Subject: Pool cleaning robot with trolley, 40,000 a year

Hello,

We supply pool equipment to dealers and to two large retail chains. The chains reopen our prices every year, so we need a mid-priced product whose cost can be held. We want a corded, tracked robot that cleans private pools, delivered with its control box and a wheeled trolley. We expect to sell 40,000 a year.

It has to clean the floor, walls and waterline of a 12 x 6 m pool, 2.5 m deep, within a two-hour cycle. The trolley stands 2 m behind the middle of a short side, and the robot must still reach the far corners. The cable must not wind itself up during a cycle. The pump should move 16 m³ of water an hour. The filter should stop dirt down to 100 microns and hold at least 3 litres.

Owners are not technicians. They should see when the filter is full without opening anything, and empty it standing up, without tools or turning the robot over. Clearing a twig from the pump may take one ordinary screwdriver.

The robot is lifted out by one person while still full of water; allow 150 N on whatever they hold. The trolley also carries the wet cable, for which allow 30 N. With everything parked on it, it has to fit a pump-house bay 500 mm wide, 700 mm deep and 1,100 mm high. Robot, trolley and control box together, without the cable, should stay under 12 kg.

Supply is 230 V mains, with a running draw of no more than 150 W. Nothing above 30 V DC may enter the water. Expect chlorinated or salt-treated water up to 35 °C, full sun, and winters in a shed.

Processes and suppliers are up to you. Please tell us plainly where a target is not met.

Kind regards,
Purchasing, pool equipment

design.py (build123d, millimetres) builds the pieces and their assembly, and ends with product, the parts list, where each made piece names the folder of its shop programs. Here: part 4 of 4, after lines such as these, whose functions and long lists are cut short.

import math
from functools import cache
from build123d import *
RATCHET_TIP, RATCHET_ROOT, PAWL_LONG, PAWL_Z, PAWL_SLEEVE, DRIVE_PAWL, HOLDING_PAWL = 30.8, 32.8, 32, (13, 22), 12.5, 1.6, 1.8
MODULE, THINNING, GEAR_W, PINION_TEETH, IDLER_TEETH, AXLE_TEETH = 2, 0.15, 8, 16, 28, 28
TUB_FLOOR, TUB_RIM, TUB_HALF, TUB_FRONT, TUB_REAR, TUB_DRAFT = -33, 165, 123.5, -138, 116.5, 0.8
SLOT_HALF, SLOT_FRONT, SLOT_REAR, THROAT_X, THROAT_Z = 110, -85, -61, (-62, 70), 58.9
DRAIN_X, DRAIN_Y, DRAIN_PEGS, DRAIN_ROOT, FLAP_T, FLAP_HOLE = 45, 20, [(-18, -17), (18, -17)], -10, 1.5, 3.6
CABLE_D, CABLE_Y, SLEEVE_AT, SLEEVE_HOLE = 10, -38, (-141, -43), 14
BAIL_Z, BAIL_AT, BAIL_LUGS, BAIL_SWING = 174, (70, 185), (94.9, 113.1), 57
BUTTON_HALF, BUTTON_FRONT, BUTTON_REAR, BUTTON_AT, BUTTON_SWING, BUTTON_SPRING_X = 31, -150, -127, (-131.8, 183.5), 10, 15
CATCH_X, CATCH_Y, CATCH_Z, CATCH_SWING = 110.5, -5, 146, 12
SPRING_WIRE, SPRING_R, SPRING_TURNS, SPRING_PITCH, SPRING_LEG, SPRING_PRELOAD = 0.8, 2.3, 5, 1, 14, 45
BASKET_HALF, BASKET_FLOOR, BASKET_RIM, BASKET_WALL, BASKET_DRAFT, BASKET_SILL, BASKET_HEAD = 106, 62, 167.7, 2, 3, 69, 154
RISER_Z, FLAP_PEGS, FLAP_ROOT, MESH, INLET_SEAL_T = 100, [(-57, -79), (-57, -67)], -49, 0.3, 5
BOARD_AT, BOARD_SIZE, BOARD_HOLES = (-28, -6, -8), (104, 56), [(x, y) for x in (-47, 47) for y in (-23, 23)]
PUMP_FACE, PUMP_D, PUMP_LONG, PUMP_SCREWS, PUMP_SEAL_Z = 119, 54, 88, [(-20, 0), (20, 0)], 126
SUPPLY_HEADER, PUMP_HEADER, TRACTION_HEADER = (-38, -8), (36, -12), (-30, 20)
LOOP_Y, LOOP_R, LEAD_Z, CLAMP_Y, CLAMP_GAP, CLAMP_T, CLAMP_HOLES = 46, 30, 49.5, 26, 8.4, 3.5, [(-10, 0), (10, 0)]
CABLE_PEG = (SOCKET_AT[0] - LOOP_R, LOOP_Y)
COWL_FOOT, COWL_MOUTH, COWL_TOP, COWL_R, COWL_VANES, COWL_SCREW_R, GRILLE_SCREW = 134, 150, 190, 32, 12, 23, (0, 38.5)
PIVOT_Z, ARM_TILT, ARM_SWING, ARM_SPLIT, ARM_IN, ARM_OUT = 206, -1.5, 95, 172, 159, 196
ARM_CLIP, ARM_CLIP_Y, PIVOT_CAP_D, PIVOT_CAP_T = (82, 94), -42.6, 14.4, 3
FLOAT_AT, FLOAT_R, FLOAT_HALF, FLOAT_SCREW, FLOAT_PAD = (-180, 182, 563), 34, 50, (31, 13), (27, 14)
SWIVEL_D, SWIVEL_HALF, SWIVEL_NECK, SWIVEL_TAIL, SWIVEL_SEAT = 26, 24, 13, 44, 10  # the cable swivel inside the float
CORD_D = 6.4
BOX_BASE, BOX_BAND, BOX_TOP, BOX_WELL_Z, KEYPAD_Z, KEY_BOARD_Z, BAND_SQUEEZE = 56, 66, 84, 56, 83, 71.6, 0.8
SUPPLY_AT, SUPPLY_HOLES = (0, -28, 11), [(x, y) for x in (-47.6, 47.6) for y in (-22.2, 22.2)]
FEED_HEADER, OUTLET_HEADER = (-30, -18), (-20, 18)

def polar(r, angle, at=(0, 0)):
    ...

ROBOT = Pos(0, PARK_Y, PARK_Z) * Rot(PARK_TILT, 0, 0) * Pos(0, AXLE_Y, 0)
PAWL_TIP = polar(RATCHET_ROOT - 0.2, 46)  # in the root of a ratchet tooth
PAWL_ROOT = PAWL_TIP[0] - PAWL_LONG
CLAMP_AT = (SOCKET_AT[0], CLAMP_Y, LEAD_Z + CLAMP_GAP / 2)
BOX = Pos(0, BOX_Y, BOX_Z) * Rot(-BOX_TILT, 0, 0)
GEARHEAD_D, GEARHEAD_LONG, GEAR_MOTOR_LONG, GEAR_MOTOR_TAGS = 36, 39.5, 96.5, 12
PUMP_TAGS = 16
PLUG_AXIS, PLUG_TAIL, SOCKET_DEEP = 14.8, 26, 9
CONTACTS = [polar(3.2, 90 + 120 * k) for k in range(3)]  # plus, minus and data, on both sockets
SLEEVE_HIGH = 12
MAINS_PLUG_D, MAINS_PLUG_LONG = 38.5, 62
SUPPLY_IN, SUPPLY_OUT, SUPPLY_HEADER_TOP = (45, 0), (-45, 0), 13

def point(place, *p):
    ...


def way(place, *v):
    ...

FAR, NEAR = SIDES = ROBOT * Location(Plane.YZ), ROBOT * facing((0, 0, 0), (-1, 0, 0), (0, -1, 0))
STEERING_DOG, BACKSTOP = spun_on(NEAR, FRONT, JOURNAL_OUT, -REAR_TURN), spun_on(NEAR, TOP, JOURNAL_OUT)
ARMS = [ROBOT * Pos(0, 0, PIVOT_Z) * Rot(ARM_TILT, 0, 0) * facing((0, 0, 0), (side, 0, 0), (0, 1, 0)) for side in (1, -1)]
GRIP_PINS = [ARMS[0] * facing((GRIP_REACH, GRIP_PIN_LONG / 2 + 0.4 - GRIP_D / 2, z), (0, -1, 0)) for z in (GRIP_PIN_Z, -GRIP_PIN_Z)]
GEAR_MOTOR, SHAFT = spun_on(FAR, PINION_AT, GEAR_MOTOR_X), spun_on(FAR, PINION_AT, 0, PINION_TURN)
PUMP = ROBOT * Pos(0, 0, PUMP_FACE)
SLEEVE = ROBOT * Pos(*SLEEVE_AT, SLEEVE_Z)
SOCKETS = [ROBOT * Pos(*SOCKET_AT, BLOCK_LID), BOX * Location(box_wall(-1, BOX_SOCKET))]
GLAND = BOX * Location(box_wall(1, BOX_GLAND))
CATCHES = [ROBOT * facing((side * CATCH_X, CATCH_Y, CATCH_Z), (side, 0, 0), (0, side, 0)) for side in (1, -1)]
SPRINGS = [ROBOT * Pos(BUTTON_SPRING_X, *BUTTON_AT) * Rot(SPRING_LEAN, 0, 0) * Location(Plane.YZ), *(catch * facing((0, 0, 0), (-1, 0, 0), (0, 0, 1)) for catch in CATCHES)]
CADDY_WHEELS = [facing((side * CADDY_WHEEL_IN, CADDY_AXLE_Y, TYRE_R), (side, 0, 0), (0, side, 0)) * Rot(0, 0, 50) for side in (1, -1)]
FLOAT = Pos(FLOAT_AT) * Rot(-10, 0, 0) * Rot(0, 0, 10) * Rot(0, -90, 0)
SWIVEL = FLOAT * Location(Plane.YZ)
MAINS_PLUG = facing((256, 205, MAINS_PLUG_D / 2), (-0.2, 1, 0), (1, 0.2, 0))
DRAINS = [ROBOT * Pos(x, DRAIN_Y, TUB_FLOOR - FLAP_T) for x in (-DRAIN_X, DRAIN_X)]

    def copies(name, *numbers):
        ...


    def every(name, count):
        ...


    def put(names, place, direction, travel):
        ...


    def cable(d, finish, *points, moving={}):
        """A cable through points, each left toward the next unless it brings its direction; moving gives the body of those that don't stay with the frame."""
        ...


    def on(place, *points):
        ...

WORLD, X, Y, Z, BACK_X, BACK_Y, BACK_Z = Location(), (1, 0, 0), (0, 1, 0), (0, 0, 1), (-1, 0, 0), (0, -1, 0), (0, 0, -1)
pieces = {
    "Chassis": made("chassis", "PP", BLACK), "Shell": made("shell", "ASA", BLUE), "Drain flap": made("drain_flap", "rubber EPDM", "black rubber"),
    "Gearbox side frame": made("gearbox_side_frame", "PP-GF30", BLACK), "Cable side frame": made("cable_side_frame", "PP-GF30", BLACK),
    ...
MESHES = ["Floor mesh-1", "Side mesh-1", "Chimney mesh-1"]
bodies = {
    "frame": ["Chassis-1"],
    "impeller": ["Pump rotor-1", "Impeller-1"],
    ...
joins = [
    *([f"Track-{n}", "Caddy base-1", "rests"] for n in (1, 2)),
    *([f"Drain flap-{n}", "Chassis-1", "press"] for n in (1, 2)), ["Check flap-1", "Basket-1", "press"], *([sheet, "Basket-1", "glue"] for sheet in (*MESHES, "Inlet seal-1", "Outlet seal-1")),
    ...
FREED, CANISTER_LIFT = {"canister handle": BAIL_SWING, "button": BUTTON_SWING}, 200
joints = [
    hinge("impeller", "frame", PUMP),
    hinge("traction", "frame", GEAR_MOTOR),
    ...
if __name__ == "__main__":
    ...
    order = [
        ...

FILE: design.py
        *({"group": f"arm {n}", "steps": [{"put": [f"Inner arm-{n}"]}, put(f"Handle float-{n}", place, Z, 105), put(f"Outer arm-{n}", place, Z, 25)]} for n, place in enumerate(ARMS, 1)),
        {"group": "basket", "steps": [
            {"put": ["Basket-1"]}, *(put(mesh, ROBOT, Z, 130) for mesh in MESHES), put("Check flap-1", ROBOT, Z, 90), put(copies("Flap washer", 5, 6), ROBOT, Z, 90), put("Inlet seal-1", ROBOT, BACK_Z, 10), put("Outlet seal-1", ROBOT, Z, 10)]},
        {"group": "canister", "steps": [
            {"put": ["Lid-1"]}, put("Window-1", ROBOT, Z, 30), put("Torsion spring-1", ROBOT, Z, 40), put("Button-1", ROBOT, Z, 50), put("Button pin-1", FAR, Z, 170),
            put("Canister handle-1", ROBOT, Z, 40), *(put(f"Handle pin-{n}", side, Z, 40) for n, side in enumerate(SIDES, 1)),
            *(step for n, place in enumerate(CATCHES, 1) for step in (put(f"Torsion spring-{n + 1}", place, BACK_Y, 30), put(f"Catch-{n}", place, BACK_Y, 30), put(f"Catch pin-{n}", place, X, 45))),
            put("@basket", ROBOT, BACK_Z, 50)]},  # its rim swings the catches back
        {"group": "robot", "steps": [
            {"put": ["Chassis-1"]}, put(every("Drain flap", 2), ROBOT, BACK_Z, 8), put(every("Flap washer", 4), ROBOT, BACK_Z, 8), put("@motor block", ROBOT, Z, 205), put(every("Foot screw", 4), ROBOT, BACK_Z, 16),
            put("Gearbox side frame-1", FAR, Z, 30), put("Cable side frame-1", NEAR, Z, 30), *(put(copies("Frame screw", *range(n, n + 4)), side, Z, 40) for n, side in zip((1, 5), SIDES)),
            put("Shell-1", ROBOT, Z, 150), put(every("Shell screw", 4), ROBOT, Z, 50), put("Cable sleeve-1", ROBOT, Z, 15),
            # an axle passes the empty bearings and finds one hexagon only, in the brush; the bushes then slide on from its ends
            *(step for n in (1, 2) for step in (put(f"@brush {n}", ROBOT, BACK_Z, 90), put(f"Axle-{n}", FAR, Z, 390))),
            put(["Axle bush-1", "Axle gear-1"], FAR, Z, 60), put(["Axle bush-2", "Steering dog-1", "Holding pawl-1"], NEAR, Z, 60),
            put("Pinion-1", FAR, Z, 65), put("Idler gear-1", FAR, Z, 15), put("Gearbox case-1", FAR, Z, 45), put(every("Case screw", 3), FAR, Z, 25),
            put([*every("Drive wheel", 2), "Idler wheel-1"], FAR, Z, 45), put(copies("Idler wheel", 2, 3, 4), NEAR, Z, 45),
            {"put": every("Track", 2), "in_place": "wound"},  # each is stretched over its three wheels
            put("@arm 1", FAR, Z, 30), put("Grip-1", NEAR, Z, 45), put("@arm 2", NEAR, Z, 50), put(every("Grip pin", 2), GRIP_PINS[0], Z, 35),
            *(put(copies(f"Axle {what}", n, n + 2) + copies(f"Stub {what}", n, n + 2), side, Z, 40) for what in ("washer", "screw") for n, side in enumerate(SIDES, 1)),
            put(["Gearbox side plate-1", "Pivot cap-1"], FAR, Z, 15), put(["Cable side plate-1", "Pivot cap-2"], NEAR, Z, 15), put("@canister", ROBOT, Z, 150)]},
        {"group": "keypad", "steps": [{"put": ["Control box lid-1"]}, put("Keypad foil-1", BOX, Z, 5), put("Keypad board-1", BOX, BACK_Z, 25), put(every("Keypad screw", 6), BOX, BACK_Z, 30)]},
        {"group": "control box", "steps": [
            {"put": ["Control box base-1"]}, put("Heat spreader-1", BOX, Z, 60), put("Socket-2", SOCKETS[1], Z, 16), put("Socket nut-2", SOCKETS[1], BACK_Z, 12), put("Cord gland-1", GLAND, Z, 12), put("Gland nut-1", GLAND, BACK_Z, 8),
            put("Power supply-1", BOX, Z, 55), put(every("Supply screw", 4), BOX, Z, 55), put("Control box band-1", BOX, Z, 20), put("@keypad", BOX, Z, 20), put(every("Control box screw", 4), BOX, BACK_Z, 70)]},
        *({"group": f"caddy wheel {n}", "steps": [{"put": [f"Caddy wheel-{n}"]}, put(f"Tyre-{n}", place, Z, 40)]} for n, place in enumerate(CADDY_WHEELS, 1)),
        {"put": ["Caddy base-1"]}, put("Post-1", WORLD, Z, 120), put("Post plug-1", WORLD, Z, 65), put("Caddy axle-1", WORLD, X, 380),
        *(put(name, place, Z, 40) for n, place in enumerate(CADDY_WHEELS, 1) for name in (f"@caddy wheel {n}", f"Axle cap-{n}", f"Hub cap-{n}")),
        put("Caddy head-1", WORLD, Z, 70), put(every("Post bolt", 2), WORLD, BACK_Y, 45), put(every("Lock washer", 2), WORLD, Y, 10), put(every("Wing nut", 2), WORLD, Y, 15),
        put("@control box", BOX, Z, 40), put(every("Shelf screw", 4), BOX, BACK_Z, 16), put("Cable hook-1", WORLD, BACK_Y, 60), put(every("Hook screw", 2), WORLD, BACK_Y, 20),
        put("@robot", WORLD, Z, 120), put("Cable plug-2", SOCKETS[1], Z, 12),
        # core and sleeve are threaded on the cable before its plugs are moulded on, and cables are laid with the pieces that they end on
        put(["Swivel case-1", "Swivel rotor-1"], WORLD, BACK_X, 40), put("Float core-1", SWIVEL, Z, 80), put("Float half-1", FLOAT, Z, 35), put("Float half-2", FLOAT, BACK_Z, 35), put(copies("Float screw", 1, 2), FLOAT, Z, 35), put(copies("Float screw", 3, 4), FLOAT, BACK_Z, 35),
        put("Mains plug-1", WORLD, Z, 20),
    ]

    # 230 V AC, 0.7 A: mains plug, cord 2 x 0.75 mm2, gland, fused input of the supply; double insulated, so there is no earth.
    # 30 V DC, 4.4 A of the supply's 6.7: keypad board (its start and stop key switches the outlet, and so cuts both drives), socket,
    #   18 m of floating cable 2 x 1.5 + 0.34 mm2 in a foamed jacket, 74 g a metre, pin to pin (plus, minus, data) through the swivel's three slip rings,
    #   which drops 2 V, socket of the motor box, slow fuse of the motor board.
    # Pump, 4 A, pulsed down to 24 V, which draws 3.5 A from the rail: low-side MOSFET with shunt and freewheel diode on the motor board, header J2, two leads of 0.75 mm2.
    #   It is ramped up over 2 s before the tracks start; its peak of 6.5 A draws 5.6 A.
    # Traction, 1 A (2 A peak, which draws 1.7 A), pulsed down to 24 V: current-limited bridge with a shunt that shows a stall, header J3, two leads of 0.35 mm2.
    #   Both peaks together, 7.3 A, stay under the supply's 8 A.
    #   While the tracks run, the controller slows the pump so that the supply gives no more than 4.7 A, for 150 W from the mains.
    # 5 V, 20 mA: a regulator on each board for its controller, keys and lamps. 3.3 V, 1 mA: one more on the motor board for the three-axis accelerometer that finds walls.
    # No brakes, encoders or fans.
    COIL = [(-36, 727.5, 1), (36, 727.5, 1), (104, 680, 1.4), (144, 600, 2), (154, 510, 2.2), (126, 430, 2), (64, 362, 1.6), (-14, 322, 1.5), (-88, 338, 1.5), (-134, 410, 1.6), (-144, 500, 1.6), (-122, 610, 1.2), (-88, 688, 1)]  # x, z, spread
    LOOPS = [(0, -22), (9, -16), (18, -11), (27, -5), (18, 0), (9, -5), (0, -11), (0, 0), (9, 6), (18, 11), (9, 17), (0, 11), (0, 22)]  # outward, rearward

    TIE_AT, TIE = (-116, 366, 1.55), [(-5, 0), (-5, -20), (1, -29), (15, -21), (28, -12), (32, -4), (27, 8), (20, 18), (9, 24), (0, 29), (-5, 20)]

    def coil_place(station, out, back):
        x, z, spread = station
        x, z = polar(out * spread, math.degrees(math.atan2(z - 520, x)), (x, z))
        return x, 187 + 0.27 * (735 - z) + back, z

    def coil_point(loop, station):
        return coil_place(COIL[station], *LOOPS[min(loop + (station > 6), len(LOOPS) - 1)])

    coil = [coil_point(loop, station) for loop in range(len(LOOPS)) for station in range(len(COIL))][:-1]
    RED, BLACK_WIRE, WHITE_WIRE = "red plastic", "black plastic", "white plastic"
    BOARD_TOP = ROBOT * Pos(BOARD_AT) * Pos(0, 0, 1.6)

    CORES = (RED, BLACK_WIRE, WHITE_WIRE)
    RUN_X, BEND_Y = CABLE_PEG[0] - LOOP_R, CABLE_Y + LOOP_R
    floating = [
        *on(SOCKETS[0], (0, PLUG_TAIL, PLUG_AXIS, *Y)), *on(ROBOT, *((CLAMP_AT[0], CLAMP_Y + y, LEAD_Z, *Y) for y in (-2, 4))),
        *on(ROBOT, *((*polar(LOOP_R, a, CABLE_PEG), LEAD_Z, *polar(1, a + 90), 0) for a in range(0, 181, 30))),
        *on(ROBOT, *((RUN_X, *polar(LOOP_R, a, (BEND_Y, LEAD_Z + LOOP_R)), 0, *polar(1, a - 90)) for a in range(270, 179, -30))),
        *on(ROBOT, (RUN_X, CABLE_Y, 104, *Z), (-118, CABLE_Y, 121, -0.5, 0, 0.87), (-127, CABLE_Y, 136.6, -0.5, 0, 0.87), (-139, -42, 167, -0.2, -0.12, 1)),
        *on(SLEEVE, (0, 0, -10, *Z), (0, 0, SLEEVE_HIGH, *Z))]
    cables = [
        cable(CABLE_D, "#9a9ca6 rubber", *floating, *on(ARMS[1], *((s, ARM_CLIP_Y, ARM_SPLIT, *X) for s in (ARM_CLIP[0] - 3, ARM_CLIP[1] + 3)), (160, ARM_CLIP_Y - 2, ARM_SPLIT + 5)), (-178, 163, 474),
              *on(FLOAT, *((-x, 0, 0, *X) for x in (FLOAT_HALF + 5, SWIVEL_TAIL))), moving=dict.fromkeys(range(len(floating), len(floating) + 3), "carrying handle")),
        cable(CABLE_D, "#9a9ca6 rubber", *on(FLOAT, *((x, 0, 0, *X) for x in (FLOAT_HALF, FLOAT_HALF + 5))), (-148, 182, 672), (-92, 168, 714), *coil,
              (-110, 278, 630, 0.2, 1, 0.15), (-102, 314, 639, 0.1, 1, 0.55), *on(SOCKETS[1], (0, PLUG_TAIL, PLUG_AXIS, *BACK_Y)), moving={0: "swivel"}),
        cable(3, "black rubber", *(coil_place(TIE_AT, *p) for p in (*TIE, TIE[0]))),  # the tie round the coil
        cable(CORD_D, "black rubber", *on(GLAND, (0, 0, -10), (0, 0, 24)), (130, 328, 720), (140, 327, 690), (140, 325, 550), (146, 324, 400), (178, 320, 295), (216, 314, 195), (227, 311, 100), (232, 309, 56, *BACK_Z),
              *on(MAINS_PLUG, *((0, 0, MAINS_PLUG_LONG + z, *BACK_Z) for z in (8, 0)))),
        *(cable(2.2, colour, *on(GLAND, (side * 1.3, 0, -10, *BACK_Z)), *on(BOX, (59, -8 + 2 * side, 34, -0.6, -0.5, 0.6), (50, -19 + 3 * side, 39, -0.5, -0.9, 0)), *on(BOX * Pos(SUPPLY_AT), (SUPPLY_IN[0], 4 * side, SUPPLY_HEADER_TOP, *BACK_Z)))
          for side, colour in ((1, "brown plastic"), (-1, "blue plastic"))),
        # each lead between a lid and its box has a loop of 140 mm or more, so that it is plugged in with the lid held aside
        *(cable(2, colour, *on(BOX, (SUPPLY_AT[0] + SUPPLY_OUT[0] + 2 * side, SUPPLY_AT[1], SUPPLY_AT[2] + SUPPLY_HEADER_TOP, *Z), (-46 + 2 * side, -14, 38, *Y), (-54 + 2 * side, 28, 44, *Y), (-42, 40 - 2 * side, 47, *X),
                               (-31 - 2 * side, 28, 48, *BACK_Y), (FEED_HEADER[0] + 2 * side, FEED_HEADER[1] + 11, 50 + 1.5 * side, *BACK_Y), (FEED_HEADER[0] + 2 * side, FEED_HEADER[1], KEY_BOARD_Z - 10, *Z)))
          for side, colour in ((-1, RED), (1, BLACK_WIRE))),
        *(cable(2, colour, *on(BOX, (OUTLET_HEADER[0] + 4 * (k - 1), OUTLET_HEADER[1], KEY_BOARD_Z - 10, *BACK_Z), (-4, OUTLET_HEADER[1], 42 + 3 * k, *X), (24, OUTLET_HEADER[1], 38 + 3 * k, *X), (41, 35, 33 + 3 * k, *Y),
                               (24, 52, 28 + 3 * k, *BACK_X), (-30, 52, 24 + 3 * k, *BACK_X)), *on(SOCKETS[1], (*contact, -SOCKET_DEEP - 4, *Z)))
          for k, (contact, colour) in enumerate(zip(CONTACTS, CORES))),
        *(cable(2, colour, *on(SOCKETS[0], (*contact, -SOCKET_DEEP - 4, *BACK_Z)), *on(ROBOT, (-38, -31, 17.5 - 2.4 * k, *X), (-8, -36, 17.5 - 2.4 * k, *X), (1, -27, 17.5 - 2.4 * k, *Y), (-8, -18, 17.5 - 2.4 * k, *BACK_X), (-50, -14, 17.5 - 2.4 * k, *BACK_X)),
                *on(BOARD_TOP, (SUPPLY_HEADER[0] + 4 * (k - 1), SUPPLY_HEADER[1], 10, *BACK_Z)))
          for k, (contact, colour) in enumerate(zip(CONTACTS, CORES))),
        *(cable(1.8, colour, *on(PUMP, (side * PUMP_TAGS, 0, -PUMP_LONG - 6, *BACK_Z)), *on(ROBOT, (side * PUMP_TAGS - 12, 4, 15 + 1.5 * side, -1, 0.4, 0), (-46, 12, 14 + 1.5 * side, *BACK_X), (-56, 2, 13 + 1.5 * side, *BACK_Y), (-46, -8, 12 + 1.5 * side, *X), (-6, -10, 12 + 1.5 * side, 1, -0.2, 0)),
                *on(BOARD_TOP, (PUMP_HEADER[0] + 2 * side, PUMP_HEADER[1], 10, *BACK_Z))) for side, colour in ((-1, RED), (1, BLACK_WIRE))),
        *(cable(1.4, colour, *on(GEAR_MOTOR, (side * GEAR_MOTOR_TAGS, 0, -GEAR_MOTOR_LONG - 6, *BACK_Z)), *on(ROBOT, (-71 - 3 * side, 38 + 8 * side, 13, 0, -1, 0.5), (-65 - 2 * side, 21, 15, 0.4, -0.9, -0.2)), *on(BOARD_TOP, (TRACTION_HEADER[0] - 1.25 * side, TRACTION_HEADER[1], 7, *BACK_Z)))
          for side, colour in ((1, RED), (-1, BLACK_WIRE))),
    ]

    def pawl_limb(name, copy, place, thick, side):
        root, (x, y), (low, high) = PAWL_ROOT + 4, PAWL_TIP, PAWL_Z
        xs, ys = sorted((side * root, side * (x + 1))), sorted((side * (y - thick - 0.5), side * (y + 1)))
        return {"name": name, "of": copy, "box": list(map(list, zip(xs, ys, (low - 0.5, high + 0.5)))), "at": point(place, side * root, side * (y - thick / 2), low), "axis": way(place, *BACK_Z), "range": [0, 6.5]}

    pawls = [pawl_limb(f"{name} pawl {n}", copy, place, thick, side) for n, side in ((1, 1), (2, -1))
             for name, copy, place, thick in (("driving", "Steering dog-1", STEERING_DOG, DRIVE_PAWL), ("holding", "Holding pawl-1", BACKSTOP, HOLDING_PAWL))]
    slipping = lambda lift: {f"driving pawl {n}": lift for n in (1, 2)}

    product = {
        "name": "Tracked pool cleaner on its caddy",
        "yearly": 40000,
        "pieces": pieces, "bodies": bodies, "joins": joins, "joints": joints, "order": order, "cables": cables,
        "stops": [
            *({"joint": "carrying handle", "at": at, "between": ["Inner arm-1", "Gearbox side frame-1"]} for at in (0, ARM_SWING)),
            *({"joint": "canister handle", "at": at, "between": ["Canister handle-1", "Lid-1"]} for at in (0, BAIL_SWING)),
            *({"joint": "button", "at": at, "between": ["Button-1", "Lid-1"]} for at in (0, BUTTON_SWING)),
            *({"joint": name, "at": at, "between": [f"Catch-{n}", other]} for n, name in ((1, "far catch"), (2, "near catch")) for at, other in ((0, "Basket-1"), (CATCH_SWING, "Lid-1"))),
            {"joint": "canister", "at": 0, "between": ["Lid-1", "Shell-1"]}, {"joint": "lid", "at": 0, "between": ["Lid-1", "Basket-1"]},
        ],
        "couples": [
            {"follows": "idler gear", "drive": "traction", "ratio": -PINION_TEETH / IDLER_TEETH, "between": ["Idler gear-1", "Pinion-1"]},
            {"follows": "rear brush", "drive": "idler gear", "ratio": -IDLER_TEETH / AXLE_TEETH, "between": ["Axle gear-1", "Idler gear-1"]},
            {"follows": "front brush", "drive": "rear brush", "between": ["Drive wheel-1", "Drive wheel-2"], "belt": "Track-1"},
            {"follows": "far top wheel", "drive": "rear brush", "between": ["Idler wheel-1", "Drive wheel-2"], "belt": "Track-1"},
            {"follows": "near top wheel", "drive": "steering wheel", "between": ["Idler wheel-2", "Idler wheel-4"], "belt": "Track-2"},
            {"follows": "near front wheel", "drive": "steering wheel", "between": ["Idler wheel-3", "Idler wheel-4"], "belt": "Track-2"},
        ],
        "followers": [{"joint": "steering wheel", "between": ["Idler wheel-4", "driving pawl 1"], "pushed": True},
                      *({"joint": f"holding pawl {n}", "between": [f"holding pawl {n}", "Idler wheel-2"], "toward": -1} for n in (1, 2))],
        "springs": [{"copy": f"Torsion spring-{n}", "from": ["lid", point(place, SPRING_R, fixed * SPRING_LEG, 2.5 * fixed)], "to": [body, point(place, SPRING_R, -fixed * SPRING_LEG, -2.5 * fixed)]}
                    for n, (place, body, fixed) in enumerate(zip(SPRINGS, ("button", "far catch", "near catch"), (-1, 1, 1)), 1)],
        "drives": [
            {"joint": "impeller", "by": ["Pump stator-1", "Pump rotor-1"], "rated": 0.25, "peak": 0.4, "speed": 16800, "brake": False},
            {"joint": "traction", "by": ["Traction gearhead-1", "Traction motor shaft-1"], "rated": 1.5, "peak": 3, "speed": 660, "brake": False},
        ],
        "tools": [{"on": "Basket-1", "at": point(ROBOT, 0, 0, BASKET_FLOOR), "payload_kg": 1}],
        "show": [
            {"move": {"traction": 630, "impeller": 2160}, "seconds": 2, "steady": True},  # straight ahead
            {"move": {"traction": 605, "impeller": 2280, **slipping(6)}, "seconds": 0.1, "steady": True},  # in reverse the ratchet's ramps lift the driving pawls
            {"move": {"traction": 310, "impeller": 3600}, "seconds": 1.1, "steady": True},  # a turn: the cable-side track stands
            {"move": {"carrying handle": ARM_SWING, **slipping(0)}, "seconds": 0.8},
            {"move": {"carrying handle": 0}, "seconds": 0.6},
            {"move": FREED, "seconds": 0.6},
            {"move": {"canister": 180}, "seconds": 1.2},
        ],
        "limbs": [{"name": "check flap", "of": "Check flap-1", "box": [[FLAP_ROOT, SLOT_FRONT - 2, -1], [THROAT_X[1] + 5, SLOT_REAR + 2, 3]], "at": point(ROBOT, FLAP_ROOT, SLOT_FRONT, RISER_Z + FLAP_T), "axis": way(ROBOT, *BACK_Y), "range": [0, 35]},
                  *({"name": f"drain flap {n}", "of": f"Drain flap-{n}", "box": [[-32, DRAIN_ROOT, -1], [32, 13, 3]], "at": point(drain, 0, DRAIN_ROOT, 0), "axis": way(ROBOT, *BACK_X), "range": [0, 20]} for n, drain in enumerate(DRAINS, 1)),
                  *pawls],
        "spec": {
            "grams": 10000,
            "volts": 230, "watts": 150,
            "flows": [{"of": "water", "bar": 0.1, "in": point(ROBOT, 0, (SLOT_FRONT + SLOT_REAR) / 2, TUB_FLOOR + 4), "out": point(ROBOT, 0, -25, COWL_TOP - 6), "open": {"check flap": 35}}],
            "loads": [{"on": "Grip-1", "newtons": 150, "way": way(ROBOT, *Y)}, {"on": "Cable hook-1", "newtons": 30, "way": list(BACK_Z)}],  # the robot full of water; the cable
        },
    }
